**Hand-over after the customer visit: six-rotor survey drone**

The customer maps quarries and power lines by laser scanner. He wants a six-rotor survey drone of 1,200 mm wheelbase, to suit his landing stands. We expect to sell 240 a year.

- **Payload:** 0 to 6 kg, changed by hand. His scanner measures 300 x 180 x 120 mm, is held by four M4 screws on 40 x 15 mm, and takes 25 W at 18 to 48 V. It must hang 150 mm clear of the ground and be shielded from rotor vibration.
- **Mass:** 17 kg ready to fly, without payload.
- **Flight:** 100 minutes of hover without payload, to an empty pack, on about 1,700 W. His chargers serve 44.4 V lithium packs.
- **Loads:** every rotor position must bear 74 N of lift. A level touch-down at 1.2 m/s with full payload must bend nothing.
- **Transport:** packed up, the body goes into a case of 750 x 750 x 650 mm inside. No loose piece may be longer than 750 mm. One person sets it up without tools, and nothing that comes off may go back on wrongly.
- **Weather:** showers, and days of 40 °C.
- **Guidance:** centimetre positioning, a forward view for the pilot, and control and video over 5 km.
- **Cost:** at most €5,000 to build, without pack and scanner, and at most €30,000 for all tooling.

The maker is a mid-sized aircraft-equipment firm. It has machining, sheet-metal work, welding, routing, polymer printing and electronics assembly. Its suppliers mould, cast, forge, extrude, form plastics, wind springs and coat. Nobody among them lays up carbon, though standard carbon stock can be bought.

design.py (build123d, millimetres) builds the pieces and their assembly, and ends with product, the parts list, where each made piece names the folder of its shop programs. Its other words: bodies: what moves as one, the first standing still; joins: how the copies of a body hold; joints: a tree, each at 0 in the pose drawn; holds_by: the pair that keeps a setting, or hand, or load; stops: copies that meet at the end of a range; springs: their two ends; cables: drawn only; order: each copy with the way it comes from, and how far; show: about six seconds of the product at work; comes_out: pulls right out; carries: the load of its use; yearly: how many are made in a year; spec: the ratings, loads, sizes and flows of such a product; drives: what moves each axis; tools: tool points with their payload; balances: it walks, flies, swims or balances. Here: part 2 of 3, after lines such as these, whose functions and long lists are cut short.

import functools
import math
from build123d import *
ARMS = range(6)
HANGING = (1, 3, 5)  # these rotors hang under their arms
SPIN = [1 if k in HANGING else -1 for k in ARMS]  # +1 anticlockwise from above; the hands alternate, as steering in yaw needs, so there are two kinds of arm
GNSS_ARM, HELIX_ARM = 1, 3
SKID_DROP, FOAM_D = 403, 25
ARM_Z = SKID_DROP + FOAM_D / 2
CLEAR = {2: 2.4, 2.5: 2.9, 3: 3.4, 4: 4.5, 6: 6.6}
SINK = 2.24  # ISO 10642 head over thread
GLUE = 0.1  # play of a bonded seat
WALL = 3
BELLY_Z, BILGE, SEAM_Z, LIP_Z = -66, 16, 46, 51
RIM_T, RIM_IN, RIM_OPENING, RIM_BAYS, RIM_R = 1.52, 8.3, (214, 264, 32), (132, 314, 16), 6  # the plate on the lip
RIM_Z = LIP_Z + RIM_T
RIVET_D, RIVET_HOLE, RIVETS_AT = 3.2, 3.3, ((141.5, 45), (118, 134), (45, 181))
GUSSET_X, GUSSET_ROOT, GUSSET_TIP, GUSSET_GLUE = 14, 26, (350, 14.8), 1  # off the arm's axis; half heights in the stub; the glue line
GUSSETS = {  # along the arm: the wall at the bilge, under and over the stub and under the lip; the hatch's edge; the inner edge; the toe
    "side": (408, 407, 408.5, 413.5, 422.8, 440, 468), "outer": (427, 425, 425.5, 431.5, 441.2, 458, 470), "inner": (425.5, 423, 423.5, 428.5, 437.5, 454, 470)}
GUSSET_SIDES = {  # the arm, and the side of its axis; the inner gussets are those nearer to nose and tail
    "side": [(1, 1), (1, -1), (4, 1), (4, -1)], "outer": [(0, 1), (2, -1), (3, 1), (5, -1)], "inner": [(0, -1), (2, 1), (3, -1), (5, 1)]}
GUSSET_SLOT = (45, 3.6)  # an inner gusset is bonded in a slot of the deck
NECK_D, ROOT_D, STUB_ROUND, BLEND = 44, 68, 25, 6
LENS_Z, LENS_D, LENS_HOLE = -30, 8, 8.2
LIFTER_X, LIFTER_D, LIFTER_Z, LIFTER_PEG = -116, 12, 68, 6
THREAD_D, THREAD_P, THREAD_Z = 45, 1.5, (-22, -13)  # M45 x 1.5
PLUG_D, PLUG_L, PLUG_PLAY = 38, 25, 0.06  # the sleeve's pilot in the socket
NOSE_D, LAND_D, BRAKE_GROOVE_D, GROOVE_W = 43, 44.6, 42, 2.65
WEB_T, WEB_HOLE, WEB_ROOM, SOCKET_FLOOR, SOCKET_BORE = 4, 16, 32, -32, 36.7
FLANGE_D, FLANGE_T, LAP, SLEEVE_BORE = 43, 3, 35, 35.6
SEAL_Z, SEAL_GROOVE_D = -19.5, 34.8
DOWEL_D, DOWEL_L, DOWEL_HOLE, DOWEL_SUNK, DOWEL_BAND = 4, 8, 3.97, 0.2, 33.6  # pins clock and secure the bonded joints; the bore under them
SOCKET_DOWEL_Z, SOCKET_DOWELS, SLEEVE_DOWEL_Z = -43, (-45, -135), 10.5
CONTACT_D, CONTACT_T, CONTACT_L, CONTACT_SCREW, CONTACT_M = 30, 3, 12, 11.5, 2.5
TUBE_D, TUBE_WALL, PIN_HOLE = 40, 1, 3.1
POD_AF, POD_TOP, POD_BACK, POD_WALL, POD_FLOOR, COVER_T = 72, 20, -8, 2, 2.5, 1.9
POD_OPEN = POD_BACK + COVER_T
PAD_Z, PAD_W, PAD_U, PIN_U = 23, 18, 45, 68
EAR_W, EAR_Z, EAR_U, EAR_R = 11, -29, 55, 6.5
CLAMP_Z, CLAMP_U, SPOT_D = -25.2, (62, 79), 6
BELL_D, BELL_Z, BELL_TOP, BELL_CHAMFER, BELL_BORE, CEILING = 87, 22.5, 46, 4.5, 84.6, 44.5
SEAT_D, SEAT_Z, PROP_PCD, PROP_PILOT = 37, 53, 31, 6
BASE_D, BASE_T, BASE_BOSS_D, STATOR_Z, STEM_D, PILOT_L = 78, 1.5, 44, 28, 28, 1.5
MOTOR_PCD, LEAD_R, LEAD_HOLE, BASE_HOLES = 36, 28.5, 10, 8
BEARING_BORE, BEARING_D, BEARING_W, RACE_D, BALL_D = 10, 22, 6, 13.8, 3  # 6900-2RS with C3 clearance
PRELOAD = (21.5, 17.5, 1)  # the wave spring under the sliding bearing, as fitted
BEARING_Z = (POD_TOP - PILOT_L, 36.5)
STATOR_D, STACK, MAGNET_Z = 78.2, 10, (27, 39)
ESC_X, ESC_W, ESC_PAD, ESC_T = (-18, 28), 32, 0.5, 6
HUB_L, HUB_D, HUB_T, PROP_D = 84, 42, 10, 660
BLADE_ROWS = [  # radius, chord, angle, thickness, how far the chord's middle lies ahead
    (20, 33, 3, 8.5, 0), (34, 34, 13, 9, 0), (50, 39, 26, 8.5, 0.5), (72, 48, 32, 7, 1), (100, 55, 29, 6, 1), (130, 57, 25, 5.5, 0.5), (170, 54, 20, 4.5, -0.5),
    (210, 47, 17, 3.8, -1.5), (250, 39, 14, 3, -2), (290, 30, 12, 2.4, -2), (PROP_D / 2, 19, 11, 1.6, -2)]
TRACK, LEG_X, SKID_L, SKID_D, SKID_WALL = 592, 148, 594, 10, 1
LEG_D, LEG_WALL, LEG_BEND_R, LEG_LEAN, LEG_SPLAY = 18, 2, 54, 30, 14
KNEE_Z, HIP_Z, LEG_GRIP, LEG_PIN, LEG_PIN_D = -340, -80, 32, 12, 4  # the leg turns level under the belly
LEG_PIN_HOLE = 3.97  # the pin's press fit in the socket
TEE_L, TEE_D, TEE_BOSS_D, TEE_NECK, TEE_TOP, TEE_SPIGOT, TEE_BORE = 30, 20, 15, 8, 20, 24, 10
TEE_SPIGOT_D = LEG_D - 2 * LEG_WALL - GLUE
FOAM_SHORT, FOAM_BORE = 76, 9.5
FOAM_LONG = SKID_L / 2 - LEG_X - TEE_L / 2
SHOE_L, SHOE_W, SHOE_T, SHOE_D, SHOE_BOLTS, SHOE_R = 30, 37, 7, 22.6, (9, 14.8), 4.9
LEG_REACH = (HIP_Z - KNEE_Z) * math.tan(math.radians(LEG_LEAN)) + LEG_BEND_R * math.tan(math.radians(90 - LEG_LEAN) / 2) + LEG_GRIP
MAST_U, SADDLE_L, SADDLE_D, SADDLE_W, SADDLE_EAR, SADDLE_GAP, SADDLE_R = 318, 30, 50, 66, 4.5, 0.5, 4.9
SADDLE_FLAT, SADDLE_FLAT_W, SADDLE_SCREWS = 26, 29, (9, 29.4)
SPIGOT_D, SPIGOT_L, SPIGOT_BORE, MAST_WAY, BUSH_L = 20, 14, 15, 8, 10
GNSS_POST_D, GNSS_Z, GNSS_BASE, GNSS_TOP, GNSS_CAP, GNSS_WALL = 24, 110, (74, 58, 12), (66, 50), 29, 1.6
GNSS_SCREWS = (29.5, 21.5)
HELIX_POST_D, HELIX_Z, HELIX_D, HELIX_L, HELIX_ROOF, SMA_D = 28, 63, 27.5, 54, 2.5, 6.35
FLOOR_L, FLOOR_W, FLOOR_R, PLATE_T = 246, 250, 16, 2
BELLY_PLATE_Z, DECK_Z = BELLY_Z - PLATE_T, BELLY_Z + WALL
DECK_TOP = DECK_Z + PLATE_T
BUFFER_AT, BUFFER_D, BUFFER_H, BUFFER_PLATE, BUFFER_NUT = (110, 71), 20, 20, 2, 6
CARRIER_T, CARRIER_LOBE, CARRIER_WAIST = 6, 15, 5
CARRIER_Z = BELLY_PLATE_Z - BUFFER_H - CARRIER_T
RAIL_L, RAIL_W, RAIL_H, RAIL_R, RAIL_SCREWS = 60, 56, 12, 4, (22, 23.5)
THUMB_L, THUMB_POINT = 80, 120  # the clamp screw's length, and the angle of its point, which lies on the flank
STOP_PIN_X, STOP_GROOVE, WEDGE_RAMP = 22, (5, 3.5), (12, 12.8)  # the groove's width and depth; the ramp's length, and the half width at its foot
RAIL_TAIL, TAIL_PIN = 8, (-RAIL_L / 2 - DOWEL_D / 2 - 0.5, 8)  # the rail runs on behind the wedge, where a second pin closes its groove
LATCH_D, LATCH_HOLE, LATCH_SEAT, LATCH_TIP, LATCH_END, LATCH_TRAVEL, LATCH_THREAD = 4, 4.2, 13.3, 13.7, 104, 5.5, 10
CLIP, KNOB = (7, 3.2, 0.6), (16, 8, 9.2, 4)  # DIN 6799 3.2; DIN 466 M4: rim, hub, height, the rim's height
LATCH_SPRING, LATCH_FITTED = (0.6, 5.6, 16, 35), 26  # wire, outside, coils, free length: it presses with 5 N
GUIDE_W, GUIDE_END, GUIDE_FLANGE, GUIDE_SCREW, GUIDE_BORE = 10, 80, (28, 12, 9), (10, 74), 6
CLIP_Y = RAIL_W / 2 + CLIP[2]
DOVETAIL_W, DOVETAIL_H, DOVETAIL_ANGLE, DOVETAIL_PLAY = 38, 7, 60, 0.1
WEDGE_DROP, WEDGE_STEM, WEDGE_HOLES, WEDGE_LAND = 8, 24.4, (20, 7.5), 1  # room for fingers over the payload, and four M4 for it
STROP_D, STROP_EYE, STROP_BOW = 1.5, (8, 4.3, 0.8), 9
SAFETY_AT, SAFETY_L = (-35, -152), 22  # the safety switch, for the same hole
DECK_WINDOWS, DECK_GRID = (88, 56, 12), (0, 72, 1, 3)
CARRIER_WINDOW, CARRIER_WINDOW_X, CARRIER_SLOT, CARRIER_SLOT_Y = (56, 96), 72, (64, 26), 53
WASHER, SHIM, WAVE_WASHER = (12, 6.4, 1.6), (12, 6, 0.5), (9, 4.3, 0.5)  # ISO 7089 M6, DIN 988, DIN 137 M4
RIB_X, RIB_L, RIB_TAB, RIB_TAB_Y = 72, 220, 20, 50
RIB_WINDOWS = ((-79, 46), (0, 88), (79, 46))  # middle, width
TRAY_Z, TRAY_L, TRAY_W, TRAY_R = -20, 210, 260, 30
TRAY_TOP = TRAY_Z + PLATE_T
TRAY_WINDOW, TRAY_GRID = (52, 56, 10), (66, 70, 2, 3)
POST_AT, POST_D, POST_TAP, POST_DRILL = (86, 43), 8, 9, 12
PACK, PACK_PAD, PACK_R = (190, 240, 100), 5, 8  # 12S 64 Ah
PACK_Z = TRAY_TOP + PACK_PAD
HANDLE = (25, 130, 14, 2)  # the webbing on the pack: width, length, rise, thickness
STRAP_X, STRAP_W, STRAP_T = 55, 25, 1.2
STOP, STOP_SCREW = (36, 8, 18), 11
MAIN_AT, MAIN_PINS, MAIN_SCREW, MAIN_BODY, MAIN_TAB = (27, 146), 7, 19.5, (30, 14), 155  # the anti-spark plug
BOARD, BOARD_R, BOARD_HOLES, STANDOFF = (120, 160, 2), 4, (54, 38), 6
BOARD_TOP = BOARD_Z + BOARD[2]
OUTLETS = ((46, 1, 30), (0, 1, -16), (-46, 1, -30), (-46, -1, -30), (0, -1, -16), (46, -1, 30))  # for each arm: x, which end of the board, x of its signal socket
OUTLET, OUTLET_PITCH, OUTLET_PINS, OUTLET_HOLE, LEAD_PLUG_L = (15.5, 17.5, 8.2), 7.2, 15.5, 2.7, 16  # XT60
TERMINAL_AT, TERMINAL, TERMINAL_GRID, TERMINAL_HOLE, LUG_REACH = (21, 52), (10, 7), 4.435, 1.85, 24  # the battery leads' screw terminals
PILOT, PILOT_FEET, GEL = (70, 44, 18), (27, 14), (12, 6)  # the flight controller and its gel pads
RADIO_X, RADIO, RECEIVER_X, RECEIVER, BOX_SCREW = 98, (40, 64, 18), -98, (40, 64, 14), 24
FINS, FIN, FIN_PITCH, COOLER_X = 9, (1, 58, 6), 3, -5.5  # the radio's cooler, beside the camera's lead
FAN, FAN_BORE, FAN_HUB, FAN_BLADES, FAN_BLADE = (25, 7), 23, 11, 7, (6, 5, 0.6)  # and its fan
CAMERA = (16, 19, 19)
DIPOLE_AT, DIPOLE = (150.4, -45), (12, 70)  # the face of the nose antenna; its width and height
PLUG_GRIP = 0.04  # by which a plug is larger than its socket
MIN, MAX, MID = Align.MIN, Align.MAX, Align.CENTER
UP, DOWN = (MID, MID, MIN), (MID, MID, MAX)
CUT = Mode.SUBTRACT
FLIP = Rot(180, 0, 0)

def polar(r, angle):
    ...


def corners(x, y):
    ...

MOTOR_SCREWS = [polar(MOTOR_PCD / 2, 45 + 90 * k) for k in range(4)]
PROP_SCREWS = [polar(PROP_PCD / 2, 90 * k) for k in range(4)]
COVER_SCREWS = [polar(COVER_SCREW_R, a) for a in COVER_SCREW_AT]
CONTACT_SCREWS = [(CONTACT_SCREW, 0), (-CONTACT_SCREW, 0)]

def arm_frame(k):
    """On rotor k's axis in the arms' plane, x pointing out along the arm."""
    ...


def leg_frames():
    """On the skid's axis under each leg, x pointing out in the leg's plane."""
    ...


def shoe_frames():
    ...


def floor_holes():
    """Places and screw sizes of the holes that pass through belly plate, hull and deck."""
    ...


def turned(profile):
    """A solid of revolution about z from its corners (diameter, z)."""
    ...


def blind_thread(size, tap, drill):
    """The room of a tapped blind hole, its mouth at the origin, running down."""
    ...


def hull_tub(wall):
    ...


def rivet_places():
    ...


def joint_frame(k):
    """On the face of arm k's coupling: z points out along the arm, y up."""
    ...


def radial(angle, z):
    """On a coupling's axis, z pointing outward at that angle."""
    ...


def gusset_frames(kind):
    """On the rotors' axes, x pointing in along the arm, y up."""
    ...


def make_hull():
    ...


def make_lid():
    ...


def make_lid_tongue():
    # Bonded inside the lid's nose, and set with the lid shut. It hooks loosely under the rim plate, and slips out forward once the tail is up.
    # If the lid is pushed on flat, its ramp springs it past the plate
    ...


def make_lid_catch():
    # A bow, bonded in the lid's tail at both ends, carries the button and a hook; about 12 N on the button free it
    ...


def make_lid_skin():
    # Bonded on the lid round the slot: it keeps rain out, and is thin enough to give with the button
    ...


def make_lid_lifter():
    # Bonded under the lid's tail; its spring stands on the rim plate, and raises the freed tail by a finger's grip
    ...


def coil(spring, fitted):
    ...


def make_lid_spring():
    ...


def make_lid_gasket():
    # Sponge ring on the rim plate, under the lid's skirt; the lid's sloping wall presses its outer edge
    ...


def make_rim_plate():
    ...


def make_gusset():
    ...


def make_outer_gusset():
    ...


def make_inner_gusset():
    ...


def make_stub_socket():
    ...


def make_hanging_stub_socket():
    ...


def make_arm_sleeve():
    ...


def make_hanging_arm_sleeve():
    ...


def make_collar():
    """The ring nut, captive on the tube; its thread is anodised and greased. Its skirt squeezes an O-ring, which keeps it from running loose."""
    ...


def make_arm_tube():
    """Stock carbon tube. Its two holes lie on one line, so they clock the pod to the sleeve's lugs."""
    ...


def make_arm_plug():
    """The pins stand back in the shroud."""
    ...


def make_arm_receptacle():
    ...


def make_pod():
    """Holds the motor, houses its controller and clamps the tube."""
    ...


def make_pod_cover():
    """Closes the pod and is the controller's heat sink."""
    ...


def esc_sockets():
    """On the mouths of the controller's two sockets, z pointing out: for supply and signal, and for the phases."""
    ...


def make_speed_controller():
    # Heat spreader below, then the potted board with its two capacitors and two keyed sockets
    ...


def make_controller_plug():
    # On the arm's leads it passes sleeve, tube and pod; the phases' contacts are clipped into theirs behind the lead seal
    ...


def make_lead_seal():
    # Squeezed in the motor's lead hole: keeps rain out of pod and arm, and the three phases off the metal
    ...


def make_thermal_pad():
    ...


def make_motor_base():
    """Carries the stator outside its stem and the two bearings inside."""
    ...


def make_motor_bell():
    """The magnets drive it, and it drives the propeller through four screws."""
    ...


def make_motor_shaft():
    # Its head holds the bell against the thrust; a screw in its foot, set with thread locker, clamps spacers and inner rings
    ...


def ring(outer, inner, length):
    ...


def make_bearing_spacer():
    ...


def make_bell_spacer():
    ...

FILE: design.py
def ball_track(play):
    with BuildPart() as track:
        with Locations((0, 0, BEARING_W / 2)):
            Torus((BEARING_BORE + BEARING_D) / 4, BALL_D / 2 + play)
    return track.part


def make_bearing_inner():
    with BuildPart() as race:
        add(ring(RACE_D, BEARING_BORE, BEARING_W))
        add(ball_track(0.02), mode=CUT)
    return race.part


def make_bearing_outer():
    with BuildPart() as race:
        add(ring(BEARING_D, RACE_D + 0.6, BEARING_W))
        add(ball_track(0))
    return race.part


def make_stator():
    # Spoked hub, laminations and 36 coils
    with BuildPart() as stator:
        with BuildSketch(Plane.XY.offset(STATOR_Z)):
            Circle(STATOR_D / 2)
            Circle(STEM_D / 2, mode=CUT)
            with PolarLocations(21, 6, 30):
                Circle(4.5, mode=CUT)
        extrude(amount=STACK)
        with BuildSketch(Plane.XY.offset(STATOR_Z - 3)):
            Circle(STATOR_D / 2 - 1.5)
            Circle(LEAD_R - 1.5, mode=CUT)
        extrude(amount=STACK + 6)
        with Locations((0, 0, STATOR_Z)), PolarLocations(STATOR_D / 2, 36, 5):
            Box(17, 1, 3 * STACK, mode=CUT)
    return stator.part


def make_magnet_ring():
    # 42 magnets in a steel yoke
    with BuildPart() as rotor:
        with BuildSketch(Plane.XY.offset(MAGNET_Z[0])):
            Circle((BELL_BORE - GLUE) / 2)
            Circle(STATOR_D / 2 + 0.4, mode=CUT)
            with PolarLocations(STATOR_D / 2, 42):
                Rectangle(4, 1, mode=CUT)
        extrude(amount=MAGNET_Z[1] - MAGNET_Z[0])
    return rotor.part


def blade_section(r, chord, angle, thick, ahead, hand):
    """A cambered section across x at radius r; its leading edge is the higher one."""
    def point(along, side):
        lift = 0.03 * chord * 4 * along * (1 - along) * min(r / 100, 1) + side * (thick * 1.3 * math.sqrt(along) * (1 - along) + 0.25 * along)
        forward, up = polar(chord * (0.5 - along), angle)
        back, over = polar(lift, angle + 90)
        return Vector(r, hand * (ahead + forward + back), up + over)
    steps = (1, 0.75, 0.5, 0.28, 0.12, 0.03)
    points = [point(s, 1) for s in steps] + [point(0, 0)] + [point(s, -1) for s in steps[::-1]]
    return Face(Wire([Edge.make_spline(points, parameters=list(range(13))), Edge.make_line(points[-1], points[0])]))


def propeller(hand):
    with BuildPart() as blade:
        loft([blade_section(*row, hand) for row in BLADE_ROWS])
    with BuildPart() as prop:
        with BuildSketch():
            Ellipse(HUB_L / 2, HUB_D / 2)
        extrude(amount=HUB_T / 2, both=True)
        with PolarLocations(0, 2):
            add(blade.part)
        Cylinder(PROP_PILOT / 2, HUB_T, mode=CUT)
        with Locations(*PROP_SCREWS):
            Cylinder(3.2 / 2, HUB_T, mode=CUT)
    return prop.part


def make_propeller_ccw():
    return propeller(1)


def make_propeller_cw():
    return propeller(-1)


# ================================================================ landing gear
def leg_path():
    """Straights and bends from the foot up: (length, angle of the bend that follows)."""
    knee, hip = (LEG_BEND_R * math.tan(math.radians(a / 2)) for a in (LEG_LEAN, 90 - LEG_LEAN))
    return [(SKID_DROP + KNEE_Z - TEE_TOP - knee, LEG_LEAN), ((HIP_Z - KNEE_Z) / math.cos(math.radians(LEG_LEAN)) - knee - hip, 90 - LEG_LEAN), (LEG_GRIP, 0)]


def make_leg():
    top = SKID_DROP + HIP_Z
    with BuildPart() as leg:
        with BuildLine(Plane.XZ) as path:
            FilletPolyline((0, TEE_TOP), (0, SKID_DROP + KNEE_Z), ((KNEE_Z - HIP_Z) * math.tan(math.radians(LEG_LEAN)), top), (-LEG_REACH, top), radius=LEG_BEND_R)
        with BuildSketch(Plane.XY.offset(TEE_TOP)):
            Circle(LEG_D / 2)
            Circle(LEG_D / 2 - LEG_WALL, mode=CUT)
        sweep(path=path.line)
        with Locations(Pos(LEG_PIN - LEG_REACH, 0, top) * Rot(90, 0, 0)):
            Cylinder(LEG_PIN_D / 2, 2 * LEG_D, mode=CUT)
    return leg.part


def make_leg_plug():
    # Closes the leg's upper end
    bore = LEG_D - 2 * LEG_WALL
    return turned([(0, 2), (LEG_D - 2, 2), (LEG_D, 1), (LEG_D, 0), (bore + PLUG_GRIP, 0), (bore + PLUG_GRIP, -7), (bore - 1, -8), (bore - 3, -8), (bore - 3, 0), (0, 0)])


def shoe_outline():
    top = BELLY_PLATE_Z - HIP_Z
    with BuildSketch() as outline:
        Circle(SHOE_D / 2)
        Rectangle(SHOE_D, top, align=(MID, MIN))
        with Locations((0, top)):
            Rectangle(SHOE_W, SHOE_T, align=(MID, MAX))
        fillet([v for v in outline.vertices() if abs(v.Y - top + SHOE_T) < 0.1 and abs(v.X) < SHOE_D / 2 + 0.1], SHOE_R)
    return outline.sketch


def make_leg_socket():
    # Bolted under the belly plate; the leg is bonded and pinned in it
    with BuildPart() as shoe:
        with BuildSketch(Plane.YZ):
            add(shoe_outline())
            Circle((LEG_D + GLUE) / 2, mode=CUT)
        extrude(amount=SHOE_L / 2, both=True)
        chamfer(shoe.faces().sort_by(Axis.X)[-1].inner_wires()[0].edges(), 0.4)
        with Locations(*corners(*SHOE_BOLTS)):
            Cylinder(4 / 2, SHOE_D, align=UP, mode=CUT)
        with Locations(Pos(LEG_PIN - SHOE_L / 2, 0) * Rot(90, 0, 0)):
            Cylinder(LEG_PIN_HOLE / 2, SHOE_W, mode=CUT)
    return shoe.part


def make_tee():
    """The skid runs through it along x; its spigot is bonded in the leg."""
    with BuildPart() as tee:
        with BuildSketch(Plane.YZ):
            Circle(TEE_D / 2)
            Rectangle(TEE_D, TEE_D, align=(MID, MIN), mode=CUT)
            Rectangle(TEE_D, TEE_NECK, align=(MID, MIN))
        extrude(amount=TEE_D / 2, both=True)
        Cylinder(TEE_BOSS_D / 2, TEE_L, rotation=(0, 90, 0))
        top = TEE_TOP + TEE_SPIGOT
        add(turned([(0, TEE_NECK), (TEE_D, TEE_NECK), (TEE_D, TEE_TOP), (TEE_SPIGOT_D, TEE_TOP), (TEE_SPIGOT_D, top - 0.5), (TEE_SPIGOT_D - 1, top),
                    (TEE_BORE, top), (TEE_BORE, TEE_NECK + 1), (0, TEE_NECK + 1)]))
        Cylinder((SKID_D + GLUE) / 2, TEE_L, rotation=(0, 90, 0), mode=CUT)
        Cylinder(4 / 2, TEE_D, align=UP, rotation=(90, 0, 0), mode=CUT)
    return tee.part


def make_skid():
    return ring(SKID_D, SKID_D - 2 * SKID_WALL, SKID_L)


def make_long_sleeve():
    return ring(FOAM_D, FOAM_BORE, FOAM_LONG)


def make_short_sleeve():
    return ring(FOAM_D, FOAM_BORE, FOAM_SHORT)


# ================================================================ antennas
def clamp_outline(flat):
    """Half a ring with two ears, seen along the stub; the upper half has a flat for its post."""
    with BuildSketch() as outline:
        Circle(SADDLE_D / 2)
        Rectangle(SADDLE_W, 2 * (SADDLE_EAR + SADDLE_GAP))
        fillet([v for v in outline.vertices() if v.Y > 0 and abs(v.X) < SADDLE_D / 2], SADDLE_R)
        if flat:
            r, corner = SADDLE_D / 2, math.hypot(SADDLE_FLAT_W / 2, SADDLE_FLAT)
            foot = polar(r, math.degrees(math.atan2(SADDLE_FLAT, SADDLE_FLAT_W / 2) - math.acos(r / corner)))
            Polygon((0, 0), foot, (SADDLE_FLAT_W / 2, SADDLE_FLAT), (-SADDLE_FLAT_W / 2, SADDLE_FLAT), (-foot[0], foot[1]), align=None)
        Circle(NECK_D / 2, mode=CUT)
        with Locations((0, SADDLE_GAP)):
            Rectangle(2 * SADDLE_W, SADDLE_W, align=(MID, MAX), mode=CUT)
    return outline.sketch


def make_antenna_saddle():
    with BuildPart() as saddle:
        with BuildSketch(Plane.YZ):
            add(clamp_outline(True))
        extrude(amount=SADDLE_L / 2, both=True)
        spigot, top = SPIGOT_D - GLUE, SADDLE_FLAT + SPIGOT_L
        add(turned([(0, SADDLE_FLAT), (spigot, SADDLE_FLAT), (spigot, top - 0.5), (spigot - 1, top), (SPIGOT_BORE, top), (SPIGOT_BORE, SADDLE_FLAT + 1), (0, SADDLE_FLAT + 1)]))
        Cylinder(MAST_WAY / 2, top, align=UP, mode=CUT)
        with Locations(*corners(*SADDLE_SCREWS)):
            Cylinder(CLEAR[3] / 2, SADDLE_D, mode=CUT)
            with Locations((0, 0, SADDLE_GAP + SADDLE_EAR)):
                Cylinder(SPOT_D / 2, SADDLE_D, align=UP, mode=CUT)
    return saddle.part


def make_antenna_strap():
    with BuildPart() as strap:
        with BuildSketch(Plane.YZ):
            add(clamp_outline(False))
        extrude(amount=SADDLE_L / 2, both=True)
        with Locations(*corners(*SADDLE_SCREWS)):
            Cylinder(3 / 2, SADDLE_D, mode=CUT)
    return strap.part


def make_cable_bush():
    # Lines the lead's way through saddle, stub and socket
    outer = MAST_WAY + PLUG_GRIP
    return turned([(5.5, 1), (11, 1), (11, 0), (outer, 0), (outer, 1 - BUSH_L), (outer - 1, -BUSH_L), (5.5, -BUSH_L)])


def make_gnss_post():
    return ring(GNSS_POST_D, SPIGOT_D, GNSS_Z - SADDLE_FLAT)


def make_gnss_tray():
    """The case's lower half, with a spigot for the post and four seats for the cap's screws."""
    length, width, height = GNSS_BASE
    with BuildPart() as tray:
        with BuildSketch():
            RectangleRounded(length, width, 9)
        extrude(amount=height)
        chamfer(tray.edges().group_by(Axis.Z)[0], 1)
        with BuildSketch(Plane.XY.offset(2)):
            RectangleRounded(length - 4 - 2 * GNSS_WALL, width - 4 - 2 * GNSS_WALL, 7 - GNSS_WALL)
            with Locations(*corners(*GNSS_SCREWS)):
                Circle(4.5, mode=CUT)
        extrude(amount=height, mode=CUT)
        add(turned([(0, 0), (SPIGOT_D - 3 * GLUE, 0), (SPIGOT_D - 3 * GLUE, 1 - SPIGOT_L), (SPIGOT_D - 2, -SPIGOT_L), (0, -SPIGOT_L)]))
        Cylinder(SPIGOT_BORE / 2, 2 * SPIGOT_L + 2, mode=CUT)
        with Locations(*[Pos(x, y) * FLIP for x, y in corners(*GNSS_SCREWS)]):
            CounterBoreHole(2.6 / 2, 5 / 2, height - 3, height)
    return tray.part


def make_gnss_cap():
    length, width, _ = GNSS_BASE
    with BuildPart() as cap:
        for wall, mode in ((0, Mode.ADD), (GNSS_WALL, CUT)):
            with BuildPart(mode=mode) as shell:
                with BuildSketch():
                    RectangleRounded(length - 4 - 2 * wall, width - 4 - 2 * wall, 7 - wall)
                with BuildSketch(Plane.XY.offset(GNSS_CAP - wall)):
                    RectangleRounded(GNSS_TOP[0] - 2 * wall, GNSS_TOP[1] - 2 * wall, 7 - wall)
                loft()
                fillet(shell.edges().group_by(Axis.Z)[-1], 4 - wall)
        with Locations(*corners(*GNSS_SCREWS)):
            Cylinder(3.8, 9, align=UP)
            Cylinder(1.7 / 2, 7.5, align=UP, mode=CUT)
    return cap.part


def make_gnss_module():
    # Receiver and compass in a can, with the ceramic patch on top
    with BuildPart() as module:
        Box(44, 40, 8, align=UP)
        with Locations((0, 0, 8)):
            Box(25, 25, 4, align=UP)
    return module.part


def helix_post_outside():
    return [(HELIX_POST_D - 1, HELIX_Z), (HELIX_POST_D, HELIX_Z - 0.5), (HELIX_POST_D, SADDLE_FLAT + 0.3), (HELIX_POST_D - 0.6, SADDLE_FLAT)]


def helix_post_inside():
    return [(SPIGOT_D + 1, SADDLE_FLAT), (SPIGOT_D, SADDLE_FLAT + 0.5), (SPIGOT_D, HELIX_Z - HELIX_ROOF), (6.5, HELIX_Z - HELIX_ROOF), (6.5, HELIX_Z)]


def make_helix_post():
    return turned(helix_post_outside() + helix_post_inside())


def make_helix_antenna():
    """It screws on the jack (SMA, 1/4-36) by a thread in a recess of its foot."""
    with BuildPart() as antenna:
        add(turned([(13, 0), (HELIX_D, 0), (HELIX_D, 14), (HELIX_D - 2, 17), (HELIX_D - 3, HELIX_L), (0, HELIX_L), (0, 9), (SMA_D, 9), (SMA_D, 3), (13, 3)]))
        fillet(antenna.edges().group_by(Axis.Z)[-1], 3)
    return antenna.part


def make_sma_jack():
    with BuildPart() as jack:
        Cylinder(SMA_D / 2, HELIX_ROOF + 8, align=UP)
        with BuildSketch():
            RegularPolygon(4, 6, major_radius=False)
        extrude(amount=-2)
        Cylinder(2.2, 10, align=DOWN)
    return jack.part


def nut(size, flats, height):
    with BuildPart() as part:
        with BuildSketch():
            RegularPolygon(flats / 2, 6, major_radius=False)
            Circle(size / 2, mode=CUT)
        extrude(amount=height)
    return part.part


def floor_outline():
    with BuildSketch() as outline:
        RectangleRounded(FLOOR_L, FLOOR_W, FLOOR_R)
        for size, places in floor_holes().items():
            with Locations(*places):
                Circle(CLEAR[size] / 2, mode=CUT)
    return outline.sketch


def make_belly_plate():
    """Bonded under the hull; the leg sockets and the buffers are screwed to it."""
    with BuildPart() as plate:
        with BuildSketch():
            add(floor_outline())
        extrude(amount=PLATE_T)
    return plate.part


def make_deck():
    # Bonded on the hull's floor as the belly plate is under it: the three bear the legs' moment as one beam
    with BuildPart() as deck:
        with BuildSketch():
            add(floor_outline())
            with GridLocations(*DECK_GRID):
                RectangleRounded(*DECK_WINDOWS, mode=CUT)
            with Locations(*corners(RIB_X, RIB_TAB_Y)):
                SlotOverall(RIB_TAB + 3, PLATE_T + 2 * GLUE, rotation=90, mode=CUT)
            with Locations(*[arm_frame(k) * Pos(GUSSET_SLOT[0] / 2 - GUSSETS["inner"][-1] - 1, side * GUSSET_X) for k, side in GUSSET_SIDES["inner"]]):
                SlotOverall(*GUSSET_SLOT, mode=CUT)
        extrude(amount=PLATE_T)
    return deck.part


def make_rib():
    # Stands across the deck on two tabs and carries the tray; the leads pass its windows
    height = TRAY_Z - DECK_TOP
    with BuildPart() as rib:
        with BuildSketch() as outline:
            Rectangle(RIB_L, height, align=(MID, MIN))
            fillet(outline.vertices(), 3)
            with Locations((RIB_TAB_Y, 0), (-RIB_TAB_Y, 0)):
                Rectangle(RIB_TAB, 2 * PLATE_T - 0.4)
                with Locations((RIB_TAB / 2 + 1.1, 0), (-RIB_TAB / 2 - 1.1, 0)):  # reliefs, so that the rib seats
                    Circle(1.1, mode=CUT)
            for middle, width in RIB_WINDOWS:
                with Locations((middle, height / 2)):
                    RectangleRounded(width, height - 12, 6, mode=CUT)
        extrude(amount=PLATE_T)
    return rib.part


def stop_frames():
    """A stop at the middle of each side of the pack, y pointing away from it."""
    return [Rot(0, 0, 90 * k) * Pos(0, PACK[1 - k % 2] / 2 + STOP[1] / 2 + 0.5) for k in range(4)]


def make_tray():
    with BuildPart() as tray:
        with BuildSketch() as outline:
            RectangleRounded(TRAY_L, TRAY_W, TRAY_R)
            with Locations((MAIN_AT[0], 0)):
                Rectangle(2 * MAIN_SCREW + 12, MAIN_TAB, align=(MID, MIN))
            fillet(outline.vertices().filter_by_position(Axis.X, -10, 60).filter_by_position(Axis.Y, 0, TRAY_W), 5)
            with GridLocations(*TRAY_GRID):
                RectangleRounded(*TRAY_WINDOW, mode=CUT)
            with Locations(*corners(STRAP_X, PACK[1] / 2 + 1)):
                SlotOverall(STRAP_W + 6, 4, mode=CUT)
            with Locations(*corners(*POST_AT)):
                Circle(CLEAR[4] / 2, mode=CUT)
            with Locations(*stop_frames()), Locations((STOP_SCREW, 0), (-STOP_SCREW, 0)):
                Circle(CLEAR[3] / 2, mode=CUT)
            with Locations(MAIN_AT):
                RectangleRounded(MAIN_BODY[0] - 1, MAIN_BODY[1] - 1, 3, mode=CUT)
                with Locations((MAIN_SCREW, 0), (-MAIN_SCREW, 0)):
                    Circle(CLEAR[3] / 2, mode=CUT)
        extrude(amount=PLATE_T)
    return tray.part


def make_carrier():
    """The payload's plate, hung on four buffers."""
    x, y = BUFFER_AT
    with BuildPart() as carrier:
        with BuildSketch() as outline:
            Rectangle(2 * (x + CARRIER_LOBE - CARRIER_WAIST), 2 * (y + CARRIER_LOBE - CARRIER_WAIST))
            with Locations(*corners(x, y)):
                RectangleRounded(2 * CARRIER_LOBE, 2 * CARRIER_LOBE, 8)
            fillet([v for v in outline.vertices() if abs(v.X) < x - 10 or abs(v.Y) < y - 10], 5)
            with Locations(*corners(x, y)):
                Circle(CLEAR[6] / 2, mode=CUT)
            with Locations(*corners(*RAIL_SCREWS)):
                Circle(CLEAR[4] / 2, mode=CUT)
            with Locations(*corners(*GUIDE_SCREW)):
                Circle(CLEAR[3] / 2, mode=CUT)
            with GridLocations(2 * CARRIER_WINDOW_X, 0, 2, 1):
                RectangleRounded(*CARRIER_WINDOW, 14, mode=CUT)
            with GridLocations(0, 2 * CARRIER_SLOT_Y, 1, 2):
                SlotOverall(*CARRIER_SLOT, mode=CUT)
        extrude(amount=CARRIER_T)
    return carrier.part


def dovetail(play):
    """Section of the slide, from the rail's underside up."""
    wide = DOVETAIL_W / 2 - play
    return [(wide - DOVETAIL_H / math.tan(math.radians(DOVETAIL_ANGLE)), 0), (wide, DOVETAIL_H)]


def across(y, side=1):
    """On the line of latch and thumb screw, in the rail's frame; z points out to that side."""
    return Pos(0, side * y, DOVETAIL_H / 2) * Rot(-90 * side, 0, 0)


def make_payload_rail():
    # Half of the quick release: a dovetail groove with two pins in its roof, the latch on the left, the thumb screw on the right
    (mouth, _), (wide, deep) = dovetail(0)
    with BuildPart() as rail:
        with BuildSketch():
            with Locations((-RAIL_TAIL / 2, 0)):
                RectangleRounded(RAIL_L + RAIL_TAIL, RAIL_W, RAIL_R)
            with Locations(*corners(*RAIL_SCREWS)):
                Circle(4 / 2, mode=CUT)
            with Locations((STOP_PIN_X, 0), TAIL_PIN):
                Circle(DOWEL_HOLE / 2, mode=CUT)
        extrude(amount=RAIL_H)
        with BuildSketch(Plane.YZ):
            Polygon((mouth, 0), (wide, deep), (-wide, deep), (-mouth, 0), align=None)
        extrude(amount=RAIL_L, both=True, mode=CUT)
        for side, d in ((1, LATCH_HOLE), (-1, 4)):
            with Locations(across(0, side)):
                Cylinder(d / 2, RAIL_W, align=UP, mode=CUT)
    return rail.part


def wedge_outline():
    """Seen from above; the ramp at its leading corner pushes the latch back."""
    land = dovetail(DOVETAIL_PLAY)[1][0] - WEDGE_LAND / math.tan(math.radians(DOVETAIL_ANGLE))
    (length, foot), end = WEDGE_RAMP, RAIL_L / 2
    return [(end, -land), (-end, -land), (-end, foot), (length - end, land), (end, land)]


def make_payload_wedge():
    # The other half, which stays on the payload. It slides in from the nose until the end of its groove meets the stop pin, and the latch drops into
    # its pocket. Turned round it meets the pin at once, and from the tail, either way round, it meets the second pin
    (mouth, _), (wide, deep) = dovetail(DOVETAIL_PLAY)
    lean = 1 / math.tan(math.radians(DOVETAIL_ANGLE))
    stem, land, back = WEDGE_STEM / 2, wide - WEDGE_LAND * lean, deep - DOVETAIL_PLAY
    flank = [(stem, -WEDGE_DROP), (stem, (stem - mouth) / lean), (land, deep - WEDGE_LAND), (land, back)]
    with BuildPart() as wedge:
        with BuildSketch(Plane.YZ):
            Polygon(*flank, *[(-y, z) for y, z in flank[::-1]], align=None)
        extrude(amount=RAIL_L / 2, both=True)
        with BuildSketch():
            Polygon(*wedge_outline()[::-1], align=None)
        extrude(amount=RAIL_H, both=True, mode=Mode.INTERSECT)
        with BuildSketch(Plane.XY.offset(back)):
            with Locations((STOP_PIN_X + DOWEL_D / 2 - RAIL_L / 2, 0)):
                SlotOverall(RAIL_L, STOP_GROOVE[0])
        extrude(amount=-STOP_GROOVE[1], mode=CUT)
        with Locations(*corners(*WEDGE_HOLES)):
            Cylinder(4 / 2, RAIL_W, mode=CUT)
        with Locations(across(LATCH_SEAT)):
            Cylinder(CLEAR[4] / 2, RAIL_W, align=UP, mode=CUT)
    return wedge.part


def latch_outside():
    """Its z is its distance from the rail's middle."""
    groove = CLIP_Y - CLIP[2] - 0.05
    return [(LATCH_D - 1, LATCH_TIP), (LATCH_D, LATCH_TIP + 0.5), (LATCH_D, groove), (CLIP[1], groove), (CLIP[1], CLIP_Y), (LATCH_D, CLIP_Y),
            (LATCH_D, LATCH_END - 0.5), (LATCH_D - 1, LATCH_END)]


def make_latch_pin():
    # Its knob stands outside the carrier and a payload of 180 width
    return turned([(0, LATCH_TIP), *latch_outside(), (0, LATCH_END)])


def make_latch_spring():
    return coil(LATCH_SPRING, LATCH_FITTED)


def make_latch_clip():
    outer, inner, thick = CLIP
    with BuildPart() as clip:
        add(ring(outer, inner, thick))
        Box(outer, inner - 0.5, thick, align=(MIN, MID, MIN), mode=CUT)
    return clip.part


def make_latch_knob():
    rim, hub, height, rim_height = KNOB
    return turned([(LATCH_D, 0), (hub, 0), (hub, height - rim_height), (rim - 0.6, height - rim_height), (rim, height - rim_height + 0.3),
                   (rim, height - 0.3), (rim - 0.6, height), (LATCH_D, height)])


def make_guide():
    # Screwed under the carrier. One holds the latch's spring and ends its travel, the other steadies the thumb screw
    start, (width, length, height) = CLIP_Y + LATCH_TRAVEL, GUIDE_FLANGE
    with BuildPart() as guide:
        with Locations(across(start)):
            Cylinder(GUIDE_W / 2, GUIDE_END - start, align=UP)
            Box(GUIDE_W, RAIL_H - DOVETAIL_H / 2, GUIDE_END - start, align=(MID, MAX, MIN))
        with BuildSketch(Plane.XY.offset(RAIL_H)):
            with Locations((0, GUIDE_SCREW[1])):
                RectangleRounded(width, length, 3)
        extrude(amount=-height)
        with Locations(*[(x, y, RAIL_H) for x, y in corners(*GUIDE_SCREW)[:2]]):
            Cylinder(2.3 / 2, height - 1.5, align=DOWN, mode=CUT)
        with Locations(across(start)):
            Cylinder(GUIDE_BORE / 2, LATCH_FITTED - LATCH_TRAVEL, align=UP, mode=CUT)
            Cylinder(CLEAR[4] / 2, GUIDE_END, align=UP, mode=CUT)
    return guide.part


def make_thumb_screw():
    """Half a turn takes the slide's play out; the latch keeps the payload in without it."""
    cone = 4 / 2 / math.tan(math.radians(THUMB_POINT / 2))
    return turned([(0, -THUMB_L), (4, cone - THUMB_L), (4, 0), (8, 0), (8, 6), (15.4, 6), (16, 6.3), (16, 9.2), (15.4, 9.5), (0, 9.5)])


def make_buffer_plate():
    with BuildPart() as plate:
        Cylinder(BUFFER_D / 2 - 0.3, BUFFER_PLATE, align=UP)
        Cylinder(4.7, BUFFER_NUT + 1, align=UP)
        Cylinder(6 / 2, BUFFER_NUT, align=UP, mode=CUT)
    return plate.part


def make_buffer_rubber():
    with BuildPart() as rubber:
        with Locations((0, 0, BUFFER_H / 2)):
            Cylinder(BUFFER_D / 2, BUFFER_H - 2 * BUFFER_PLATE)
        with Locations((0, 0, 0), (0, 0, BUFFER_H)):
            Cylinder(4.7, 2 * BUFFER_NUT + 2, mode=CUT)
    return rubber.part


def make_strop():
    """Hangs slack from a post's screw to a rail's screw, and catches the payload if the buffers tear."""
    end, thick = Vector(POST_AT) - Vector(RAIL_SCREWS) + Vector(0, 0, BUFFER_H), STROP_EYE[2]
    ahead = Vector(end.X, end.Y).normalized()
    lead = ahead * 12 + Vector(0, 0, 1.6)
    with BuildPart() as strop:
        with BuildLine() as wire:
            Spline(lead, end / 2 + Vector(-ahead.Y, ahead.X) * STROP_BOW, end - lead, tangents=(ahead, ahead))
        with BuildSketch(Plane(lead, z_dir=ahead)):
            Circle(STROP_D / 2)
        sweep(path=wire.line)
        with Locations(Plane((0, 0, 0), ahead, (0, 0, 1)), Plane(end, -ahead, (0, 0, -1))):
            add(ring(*STROP_EYE))
            with Locations((5, 0, 0)):
                Box(4, 3, thick, align=UP)
            with Locations(Pos(5, 0, 1.6) * Rot(0, 90, 0)):
                Cylinder(1.5, 7.2, align=UP)
    return strop.part


def make_payload_socket():
    """GX16 panel socket: the flange on z = 0, the plug comes from +z."""
    with BuildPart() as socket:
        add(turned([(0, -7.5), (16, -7.5), (16, -2.5), (19, -2.5), (19, 0), (16, 0), (16, 11.5), (13.2, 11.5), (13.2, 1), (0, 1)]))
        with PolarLocations(3.8, 6):
            Cylinder(0.5, 19)
    return socket.part


def make_safety_switch():
    """The bezel on z = 0, the lit button toward +z."""
    return turned([(0, -SAFETY_L), (14, -SAFETY_L), (14, -14), (16, -14), (16, 0), (18.5, 0), (18.5, 1), (17, 2), (12.5, 2), (12.5, 1.4), (12, 1.4), (12, 1.8), (0, 1.8)])


# ================================================================ supply and avionics
def make_tray_post():
    height = TRAY_Z - DECK_TOP
    with BuildPart() as post:
        Cylinder(POST_D / 2, height, align=UP)
        chamfer(post.edges().filter_by(GeomType.CIRCLE), 0.3)
        with Locations(Pos(0, 0, height), FLIP):
            add(blind_thread(4, POST_TAP, POST_DRILL), mode=CUT)
    return post.part


def make_pack_stop():
    """Takes the pack's push; its sloping top leads the pack in."""
    length, width, height = STOP
    with BuildPart() as stop:
        Box(length, width, height, align=UP)
        chamfer(stop.edges().filter_by(Axis.X).group_by(Axis.Z)[-1].sort_by(Axis.Y)[0], 4)
        fillet(stop.edges().filter_by(Axis.Z).group_by(Axis.Y)[-1], 2)
        with Locations((STOP_SCREW, 0), (-STOP_SCREW, 0)):
            Cylinder(2.3 / 2, 10, align=UP, mode=CUT)
    return stop.part


def make_pack_pad():
    """Holds the pack off the tray's screws, and lets it swell."""
    with BuildPart() as pad:
        with BuildSketch():
            RectangleRounded(PACK[0] - 4, PACK[1] - 8, 8)
            with GridLocations(*TRAY_GRID):
                RectangleRounded(*TRAY_WINDOW, mode=CUT)
            with Locations(*corners(PACK[0] / 2, POST_AT[1])):
                SlotCenterToCenter(2 * (PACK[0] / 2 - POST_AT[0]), 10, mode=CUT)
        extrude(amount=PACK_PAD)
    return pad.part


def make_battery():
    width, length, rise, thick = HANDLE
    with BuildPart() as pack:
        Box(*PACK, align=UP)
        fillet(pack.edges().filter_by(Axis.Z), PACK_R)
        fillet(pack.edges().group_by(Axis.Z)[-1], PACK_R / 2)
        with BuildSketch(Plane.YZ):  # the handle
            with Locations((0, PACK[2])):
                Trapezoid(length, rise, 30, align=(MID, MIN))
                Trapezoid(length - 4 * thick, rise - thick, 30, align=(MID, MIN), mode=CUT)
        extrude(amount=width / 2, both=True)
    return pack.part


def make_pack_strap():
    """Bonded under the tray; its ends hang out over the rim until they are buckled over the pack."""
    height = PACK_Z + PACK[2] - TRAY_Z
    with BuildPart() as strap:
        with BuildSketch(Plane.YZ):
            with Locations((0, height / 2)):
                RectangleRounded(PACK[1] + 2 * STRAP_T, height + 2 * STRAP_T, 2 + STRAP_T)
                RectangleRounded(PACK[1], height, 2, mode=CUT)
        extrude(amount=STRAP_W / 2, both=True)
        with Locations((0, 0, height + STRAP_T)):  # the buckle
            Box(STRAP_W + 6, 22, 4, align=UP)
    return strap.part


def make_main_receptacle():
    with BuildPart() as receptacle:
        with BuildSketch():
            RectangleRounded(2 * MAIN_SCREW + 8, MAIN_BODY[1] + 2, 3)
            with Locations((MAIN_SCREW, 0), (-MAIN_SCREW, 0)):
                Circle(3 / 2, mode=CUT)
        extrude(amount=5)
        with BuildSketch():
            RectangleRounded(MAIN_BODY[0] + 3, MAIN_BODY[1] + 2, 3)
        extrude(amount=20)
        with BuildSketch(Plane.XY.offset(8)) as mouth:
            Rectangle(MAIN_BODY[0], MAIN_BODY[1] - 1)
            chamfer(mouth.vertices().group_by(Axis.X)[0], 3)
        extrude(amount=12, mode=CUT)
        with Locations((MAIN_PINS, 0), (-MAIN_PINS, 0)):
            Cylinder(4, 4, align=DOWN)
    return receptacle.part


def make_main_plug():
    with BuildPart() as plug:
        with BuildSketch(Plane.XY.offset(8)) as nose:
            Rectangle(MAIN_BODY[0] + PLUG_GRIP, MAIN_BODY[1] - 1 + PLUG_GRIP)
            chamfer(nose.vertices().group_by(Axis.X)[0], 3)
        extrude(amount=12)
        with BuildSketch(Plane.XY.offset(20)):
            RectangleRounded(MAIN_BODY[0] + 3, MAIN_BODY[1] + 2, 3)
        extrude(amount=18)
    return plug.part


def make_power_board():
    with BuildPart() as board:
        with BuildSketch():
            RectangleRounded(BOARD[0], BOARD[1], BOARD_R)
            with Locations(*corners(*BOARD_HOLES)):
                Circle(3.2 / 2, mode=CUT)
            with Locations(*[(x, end * (BOARD[1] / 2 - OUTLET_PINS)) for x, end, _ in OUTLETS]), GridLocations(OUTLET_PITCH, 0, 2, 1):
                Circle(OUTLET_HOLE / 2, mode=CUT)
            with Locations(*corners(*TERMINAL_AT)[:2]), GridLocations(TERMINAL_GRID, TERMINAL_GRID, 3, 3):
                Circle(TERMINAL_HOLE / 2, mode=CUT)
        extrude(amount=BOARD[2])
    return board.part


def keyed(width, height):
    """Section of an XT60, seen along y: the two corners beside its minus pole are cut off, so it goes in one way round."""
    with BuildSketch(Plane.XZ) as section:
        with Locations((0, OUTLET[2] / 2)):
            Rectangle(width, height)
        chamfer(section.vertices().group_by(Axis.X)[-1], height / 4)
    return section.sketch

def make_arm_outlet():
    """Lies on the board, its mouth on y = 0."""
    with BuildPart() as outlet:
        extrude(keyed(OUTLET[0], OUTLET[2]), amount=OUTLET[1], dir=(0, -1, 0))
        extrude(keyed(OUTLET[0] - 2, OUTLET[2] - 2), amount=7, dir=(0, -1, 0), mode=CUT)
        with Locations((0, -OUTLET_PINS)), GridLocations(OUTLET_PITCH, 0, 2, 1):
            Cylinder(OUTLET_HOLE / 2 - 0.1, BOARD[2] + 1, align=DOWN)
    return outlet.part


def make_lead_plug():
    with BuildPart() as plug:
        extrude(keyed(OUTLET[0], OUTLET[2]), amount=LEAD_PLUG_L, dir=(0, 1, 0))
        extrude(keyed(OUTLET[0] - 2 + PLUG_GRIP, OUTLET[2] - 2 + PLUG_GRIP), amount=7, dir=(0, -1, 0))
    return plug.part


def make_terminal():
    with BuildPart() as terminal:
        Box(TERMINAL[0], TERMINAL[0], TERMINAL[1], align=UP)
        with Locations((0, 0, TERMINAL[1])):
            Cylinder(4 / 2, TERMINAL[1] - 1, align=DOWN, mode=CUT)
        with GridLocations(TERMINAL_GRID, TERMINAL_GRID, 3, 3):
            Box(1.1, 1.1, BOARD[2] + 1, align=DOWN)
    return terminal.part


def make_cable_lug():
    with BuildPart() as lug:
        with BuildSketch():
            Circle(5)
            Rectangle(6, 13, align=(MID, MIN))
            Circle(4.3 / 2, mode=CUT)
        extrude(amount=1.2)
        with Locations(Pos(0, LUG_REACH, 4) * Rot(90, 0, 0)):
            Cylinder(4, LUG_REACH - 10, align=UP)
    return lug.part


def make_flight_controller():
    """Cased, with a row of keyed sockets in each side."""
    with BuildPart() as case:
        with BuildSketch():
            RectangleRounded(PILOT[0], PILOT[1], 4)
        extrude(amount=PILOT[2])
        chamfer(case.edges().group_by(Axis.Z)[-1], 2)
        with Locations((0, 0, PILOT[2] / 2)):
            with GridLocations(18, PILOT[1], 3, 2):
                Box(12, 2, 5, mode=CUT)
            with GridLocations(PILOT[0], 0, 2, 1):
                Box(2, 12, 5, mode=CUT)
    return case.part


def make_gel_pad():
    with BuildPart() as pad:
        Box(GEL[0], GEL[0], GEL[1], align=UP)
    return pad.part


def avionics_box(length, width, height):
    with BuildPart() as box:
        with BuildSketch():
            RectangleRounded(length, width, 3)
        extrude(amount=height)
        with Locations((0, BOX_SCREW), (0, -BOX_SCREW)):
            Cylinder(3 / 2, 7, align=UP, mode=CUT)
    return box.part


def make_data_link():
    # No wind reaches it in the shut hull, so it is the kind with a fan of its own, which blows down through fins on its case
    side, depth = FAN
    fan_z = RADIO[2] + FIN[2]
    with BuildPart() as radio:
        add(avionics_box(*RADIO))
        with Locations((COOLER_X, 0, RADIO[2])), GridLocations(FIN_PITCH, 0, FINS, 1):
            Box(*FIN, align=UP)
        with BuildSketch(Plane(origin=(COOLER_X, 0, fan_z))):
            RectangleRounded(side, side, 2)
            Circle(FAN_BORE / 2, mode=CUT)
            Circle(FAN_HUB / 2)
        extrude(amount=depth)
        with Locations((COOLER_X, 0, fan_z + depth / 2)), PolarLocations((FAN_HUB + FAN_BLADE[0] - 1) / 2, FAN_BLADES):
            Box(*FAN_BLADE, rotation=(35, 0, 0))
    return radio.part


def make_dipole():
    # One stands upright in the nose and one in the tail, on the nylon wall, which lets the signal through; the pack hides only one at a time
    width, height = DIPOLE
    with BuildPart() as dipole:
        with Locations(DIPOLE_AT):
            Box(10, width, height, align=(MIN, MID, MID))
        add(hull_tub(WALL), mode=Mode.INTERSECT)
    return dipole.part


def make_rtk_receiver():
    with BuildPart() as receiver:
        add(avionics_box(*RECEIVER))
        with Locations((0, 0, RECEIVER[2])), GridLocations(5, 0, 6, 1):  # cooling grooves
            Box(2, RECEIVER[1] - 12, 3, mode=CUT)
    return receiver.part


def make_camera():
    """Its face lies on z = 0, its lens looks along +z."""
    with BuildPart() as camera:
        Box(CAMERA[1], CAMERA[2], CAMERA[0], align=DOWN)
        fillet(camera.edges().filter_by(Axis.Z), 2)
        Cylinder(LENS_D / 2, WALL, align=UP)
    return camera.part


# ================================================================ standard parts: heads on z = 0, shanks down
def screw(head, size, length, socket, depth):
    tip = 0.12 * size
    with BuildPart() as part:
        add(turned([*head, (size, tip - length), (size - 2 * tip, -length), (0, -length)]))
        with BuildSketch(Plane.XY.offset(head[0][1])):
            RegularPolygon(socket / 2, 6, major_radius=False)
        extrude(amount=-depth, mode=CUT)
    return part.part


@functools.cache
def button_screw(size, length):
    """ISO 7380"""
    d, h, key = {3: (5.7, 1.65, 2), 4: (7.6, 2.2, 2.5), 6: (10.5, 3.3, 4)}[size]
    return screw([(0, h), (d * 0.48, h), (d * 0.75, h * 0.7), (d * 0.91, h * 0.4), (d, h * 0.15), (d, 0), (size, 0)], size, length, key, h * 0.65)


@functools.cache
def sunk_screw(size, length):
    """ISO 10642"""
    return screw([(0, 0), (SINK * size, 0), (size, (1 - SINK) * size / 2)], size, length, {2: 1.3, 2.5: 1.5}[size], size * 0.4)


def set_screw(size, length):
    """ISO 4026"""
    return screw([(0, 0), (size, 0)], size, length, size / 2, size / 2)


def tapping_screw(size, length):
    d, h = {2.2: (4.2, 1.8), 2.9: (5.6, 2.4)}[size]
    with BuildPart() as part:
        add(turned([(0, h), (d * 0.67, h), (d, h * 0.55), (d, 0), (size, 0), (size, 0.8 * size - length), (0.4, -length), (0, -length)]))
        with Locations((0, 0, h)), PolarLocations(0, 2, angular_range=180):
            Box(d / 2, 0.6, h, mode=CUT)
    return part.part


def lock_nut():
    """ISO 10511 M3"""
    with BuildPart() as part:
        add(nut(3, 5.5, 2.4))
        add(turned([(3, 2.4), (5.2, 2.4), (4.4, 4), (3, 4)]))
    return part.part


def dowel(size, length):
    return turned([(0, 0), (size * 0.8, 0), (size, size / 10), (size, length - size / 10), (size * 0.8, length), (0, length)])


def o_ring(bore, cord):
    with BuildPart() as part:
        Torus((bore + cord) / 2, cord / 2)
    return part.part


def blind_rivet(size, grip):
    """ISO 15977, as set."""
    return turned([(size / 2, 1), (size * 1.3, 0.9), (2 * size, 0.2), (2 * size, 0), (size, 0), (size, -grip), (1.5 * size, -grip), (1.5 * size, -grip - 1.5),
                   (size, -grip - 2.5), (size / 2, -grip - 2.5)])


# ================================================================ places
BODY = Pos(0, 0, ARM_Z)
ARM = [BODY * arm_frame(k) for k in ARMS]
POD = [ARM[k] * Rot(180 * (k in HANGING), 0, 0) for k in ARMS]
JOINT = [BODY * joint_frame(k) for k in ARMS]
TUBE = [JOINT[k] * Rot(0, 0, 180 * (k in HANGING)) for k in ARMS]  # y points to the motor's side
PLUG = [j * Pos(0, 0, -PLUG_L) * Rot(0, 180, 0) for j in JOINT]
RECEPTACLE = [j * Pos(0, 0, SOCKET_FLOOR) for j in JOINT]
PROP = [ARM[k] * Pos(0, 0, (SEAT_Z + HUB_T / 2) * (-1 if k in HANGING else 1)) * Rot(0, 0, 90) for k in ARMS]
COVER = [p * Pos(0, 0, POD_OPEN) * FLIP for p in POD]
ESC = [p * Pos(0, 0, POD_OPEN + ESC_PAD) for p in POD]
LEG = [BODY * f for f in leg_frames()]
SHOE = [BODY * f for f in shoe_frames()]
TEE = [BODY * Pos(x, y, -SKID_DROP) * Rot(0, 0, 180 * (y < 0)) for x, y in corners(LEG_X, TRACK / 2)]
SKID = [BODY * Pos(0, y, -SKID_DROP) * Rot(0, 90, 0) for y in (TRACK / 2, -TRACK / 2)]
MAST = [ARM[k] * Pos(-MAST_U, 0) for k in (GNSS_ARM, HELIX_ARM)]
GNSS = MAST[0] * Pos(0, 0, GNSS_Z) * Rot(0, 0, 90)
RAIL = BODY * Pos(0, 0, CARRIER_Z - RAIL_H)
MAIN = BODY * Pos(*MAIN_AT, TRAY_TOP)
STOPS = [BODY * Pos(0, 0, TRAY_TOP) * f for f in stop_frames()]
OUTLET_AT = [BODY * Pos(x, end * BOARD[1] / 2, BOARD_TOP) * Rot(0, 0, 180 * (end < 0)) for x, end, _ in OUTLETS]
TERMINALS = [BODY * Pos(s * TERMINAL_AT[0], TERMINAL_AT[1], BOARD_TOP) for s in (1, -1)]
THUMB_Y = dovetail(DOVETAIL_PLAY)[0][0] + DOVETAIL_H / 2 / math.tan(math.radians(DOVETAIL_ANGLE)) + THUMB_L
UPRIGHT = [k for k in ARMS if k not in HANGING]
PAIR = (1, -1)


def at(x, y, z):
    return BODY * Pos(x, y, z)


if __name__ == "__main__":
    pod, cover, tube, collar, socket, sleeve = make_pod(), make_pod_cover(), make_arm_tube(), make_collar(), make_stub_socket(), make_arm_sleeve()
    hanging_socket, hanging_sleeve, short_pin, esc_plug = make_hanging_stub_socket(), make_hanging_arm_sleeve(), dowel(DOWEL_D, DOWEL_L), make_controller_plug()
    plug, receptacle, esc, thermal_pad = make_arm_plug(), make_arm_receptacle(), make_speed_controller(), make_thermal_pad()
    base, bell, shaft, stator, magnets = make_motor_base(), make_motor_bell(), make_motor_shaft(), make_stator(), make_magnet_ring()
    inner, outer, spacer, bell_spacer = make_bearing_inner(), make_bearing_outer(), make_bearing_spacer(), make_bell_spacer()
    ccw, cw, washer, brake_ring, seal_ring = make_propeller_ccw(), make_propeller_cw(), ring(12, 4.3, 1), o_ring(42, 2), o_ring(35, 2)
    leg, shoe, tee, skid, long_sleeve, short_sleeve = make_leg(), make_leg_socket(), make_tee(), make_skid(), make_long_sleeve(), make_short_sleeve()
    saddle, strap, rib, post, stop, pack_strap = make_antenna_saddle(), make_antenna_strap(), make_rib(), make_tray_post(), make_pack_stop(), make_pack_strap()
    buffer_plate, buffer_rubber, gel, standoff = make_buffer_plate(), make_buffer_rubber(), make_gel_pad(), ring(6, 3.2, STANDOFF)
    outlet, lead_plug, terminal, lug = make_arm_outlet(), make_lead_plug(), make_terminal(), make_cable_lug()
    leg_pin, tee_screw, cap_fixing, stop_fixing, board_nut = dowel(4, 22), set_screw(4, 5), tapping_screw(2.2, 9.5), tapping_screw(2.9, 9.5), lock_nut()
    plate_washer, shim, wave_washer, bush, leg_plug = ring(*WASHER), ring(*SHIM), ring(*WAVE_WASHER), make_cable_bush(), make_leg_plug()
    side_gusset, outer_gusset, inner_gusset, rivet = make_gusset(), make_outer_gusset(), make_inner_gusset(), blind_rivet(RIVET_D, RIM_T + WALL)
    lead_seal, strop, preload, guide, dipole = make_lead_seal(), make_strop(), ring(*PRELOAD), make_guide(), make_dipole()
    assembly = Compound(children=[
        BODY * make_hull(),  # Hull-1
        BODY * make_lid(),  # Lid-1
        BODY * make_lid_tongue(),  # Lid tongue-1
        BODY * make_lid_catch(),  # Lid catch-1
        BODY * make_lid_skin(),  # Lid skin-1
        BODY * make_lid_lifter(),  # Lid lifter-1
        at(LIFTER_X, 0, RIM_Z) * make_lid_spring(),  # Lid spring-1
        at(0, 0, RIM_Z) * make_lid_gasket(),  # Lid gasket-1
        at(0, 0, LIP_Z) * make_rim_plate(),  # Rim plate-1
        *[at(x, y, RIM_Z) * rivet for x, y in rivet_places()],  # Rim rivet
        *[BODY * f * side_gusset for _, f in gusset_frames("side")],  # Gusset
        *[BODY * f * outer_gusset for _, f in gusset_frames("outer")],  # Outer gusset
        *[BODY * f * inner_gusset for _, f in gusset_frames("inner")],  # Inner gusset
        *[JOINT[k] * socket for k in UPRIGHT],  # Stub socket
        *[JOINT[k] * hanging_socket for k in HANGING],  # Hanging stub socket
        *[j * radial(a, SOCKET_DOWEL_Z) * Pos(0, 0, NECK_D / 2 - DOWEL_SUNK - DOWEL_L) * short_pin for j in JOINT for a in SOCKET_DOWELS],  # Socket pin
        *[j * Pos(0, 0, THREAD_Z[0] - GROOVE_W / 2) * brake_ring for j in JOINT],  # Collar O-ring
        *[r * receptacle for r in RECEPTACLE],  # Arm receptacle
        *[r * Pos(x, y, CONTACT_T) * sunk_screw(CONTACT_M, 6) for r in RECEPTACLE for x, y in CONTACT_SCREWS],  # Receptacle screw
        *[JOINT[k] * sleeve for k in UPRIGHT],  # Arm sleeve
        *[JOINT[k] * hanging_sleeve for k in HANGING],  # Hanging arm sleeve
        *[t * radial(90, SLEEVE_DOWEL_Z) * Pos(0, 0, TUBE_D / 2 - DOWEL_SUNK - DOWEL_L) * short_pin for t in TUBE],  # Sleeve pin
        *[j * Pos(0, 0, SEAL_Z) * seal_ring for j in JOINT],  # Sleeve O-ring
        *[p * plug for p in PLUG],  # Arm plug
        *[p * Pos(x, y, CONTACT_T) * sunk_screw(CONTACT_M, 6) for p in PLUG for x, y in CONTACT_SCREWS],  # Plug screw
        *[j * collar for j in JOINT],  # Collar
        *[t * Pos(0, 0, FLANGE_T) * tube for t in TUBE],  # Arm tube
        *[p * pod for p in POD],  # Pod
        *[c * cover for c in COVER],  # Pod cover
        *[c * Pos(x, y, COVER_T) * sunk_screw(2, 6) for c in COVER for x, y in COVER_SCREWS],  # Cover screw
        *[p * Pos(-u, -EAR_W / 2, CLAMP_Z) * Rot(90, 0, 0) * button_screw(3, 10) for p in POD for u in CLAMP_U],  # Clamp screw
        *[p * Pos(-PIN_U, 0, PAD_Z) * button_screw(3, 5) for p in POD],  # Tube pin screw
        *[p * Pos(0, 0, POD_OPEN) * thermal_pad for p in POD],  # Thermal pad
        *[e * esc for e in ESC],  # Speed controller
        *[e * esc_sockets()[0] * esc_plug for e in ESC],  # Controller plug
        *[e * esc_sockets()[1] * esc_plug for e in ESC],  # Phase plug
        *[p * base for p in POD],  # Motor base
        *[p * Pos(x, y, POD_TOP - POD_FLOOR) * FLIP * button_screw(4, 10) for p in POD for x, y in MOTOR_SCREWS],  # Motor screw
        *[p * Pos(0, 0, POD_TOP - POD_FLOOR) * lead_seal for p in POD],  # Lead seal
        *[p * stator for p in POD],  # Stator
        *[p * Pos(0, 0, z) * outer for p in POD for z in BEARING_Z],  # Bearing outer ring
        *[p * Pos(0, 0, z) * inner for p in POD for z in BEARING_Z],  # Bearing inner ring
        *[p * Pos(0, 0, BEARING_Z[1] - PRELOAD[2]) * preload for p in POD],  # Bearing spring
        *[p * Pos(0, 0, BEARING_Z[0] + BEARING_W) * spacer for p in POD],  # Bearing spacer
        *[p * Pos(0, 0, BEARING_Z[1] + BEARING_W) * bell_spacer for p in POD],  # Bell spacer
        *[p * shaft for p in POD],  # Motor shaft
        *[p * bell for p in POD],  # Motor bell
        *[p * magnets for p in POD],  # Magnet ring
        *[p * Pos(0, 0, BEARING_Z[0] - 1) * washer for p in POD],  # Shaft washer
        *[p * Pos(0, 0, BEARING_Z[0] - 1) * FLIP * button_screw(4, 8) for p in POD],  # Shaft screw
        *[PROP[k] * ccw for k in ARMS if SPIN[k] > 0],  # Propeller CCW
        *[PROP[k] * cw for k in ARMS if SPIN[k] < 0],  # Propeller CW
        *[p * Pos(x, y, SEAT_Z + HUB_T) * button_screw(3, 16) for p in POD for x, y in PROP_SCREWS],  # Propeller screw
        *[f * leg for f in LEG],  # Leg
        *[f * shoe for f in SHOE],  # Leg socket
        *[f * Pos(LEG_PIN - SHOE_L / 2, 11) * Rot(90, 0, 0) * leg_pin for f in SHOE],  # Leg pin
        *[f * Pos(x, y, DECK_TOP - HIP_Z) * button_screw(4, 14) for f in SHOE for x, y in corners(*SHOE_BOLTS)],  # Leg socket screw
        *[f * Pos(-SHOE_L / 2, 0) * Rot(0, -90, 0) * leg_plug for f in SHOE],  # Leg plug
        *[f * tee for f in TEE],  # Tee
        *[f * Pos(0, -SKID_D / 2 - 5) * Rot(90, 0, 0) * tee_screw for f in TEE],  # Tee screw
        *[f * Pos(0, 0, -SKID_L / 2) * skid for f in SKID],  # Skid
        *[f * Pos(0, 0, LEG_X + TEE_L / 2) * long_sleeve for f in SKID],  # Red long sleeve
        *[f * Pos(0, 0, LEG_X - TEE_L / 2 - FOAM_SHORT) * short_sleeve for f in SKID],  # Red short sleeve
        *[f * Pos(0, 0, TEE_L / 2 - LEG_X) * short_sleeve for f in SKID],  # Short sleeve
        *[f * Pos(0, 0, -SKID_L / 2) * long_sleeve for f in SKID],  # Long sleeve
        *[m * saddle for m in MAST],  # Antenna saddle
        *[m * FLIP * strap for m in MAST],  # Antenna strap
        *[m * Pos(x, y, SADDLE_GAP + SADDLE_EAR) * button_screw(3, 10) for m in MAST for x, y in corners(*SADDLE_SCREWS)],  # Saddle screw
        *[m * Pos(0, 0, SADDLE_FLAT + 1) * bush for m in MAST],  # Cable bush
        MAST[0] * Pos(0, 0, SADDLE_FLAT) * make_gnss_post(),  # GNSS post-1
        GNSS * make_gnss_tray(),  # GNSS tray-1
        GNSS * Pos(0, 0, 2) * make_gnss_module(),  # GNSS module-1
        GNSS * Pos(0, 0, GNSS_BASE[2]) * make_gnss_cap(),  # GNSS cap-1
        *[GNSS * Pos(x, y, GNSS_BASE[2] - 3) * FLIP * cap_fixing for x, y in corners(*GNSS_SCREWS)],  # GNSS screw
        MAST[1] * make_helix_post(),  # Helix post-1
        MAST[1] * Pos(0, 0, HELIX_Z - HELIX_ROOF) * make_sma_jack(),  # SMA jack-1
        MAST[1] * Pos(0, 0, HELIX_Z) * nut(SMA_D, 8, 2),  # SMA nut-1
        MAST[1] * Pos(0, 0, HELIX_Z) * make_helix_antenna(),  # Helix antenna-1
        at(0, 0, BELLY_PLATE_Z) * make_belly_plate(),  # Belly plate-1
        *[at(x, y, BELLY_PLATE_Z) * FLIP * buffer_plate for x, y in corners(*BUFFER_AT)],  # Buffer upper plate
        *[at(x, y, BELLY_PLATE_Z - BUFFER_H) * buffer_rubber for x, y in corners(*BUFFER_AT)],  # Buffer rubber
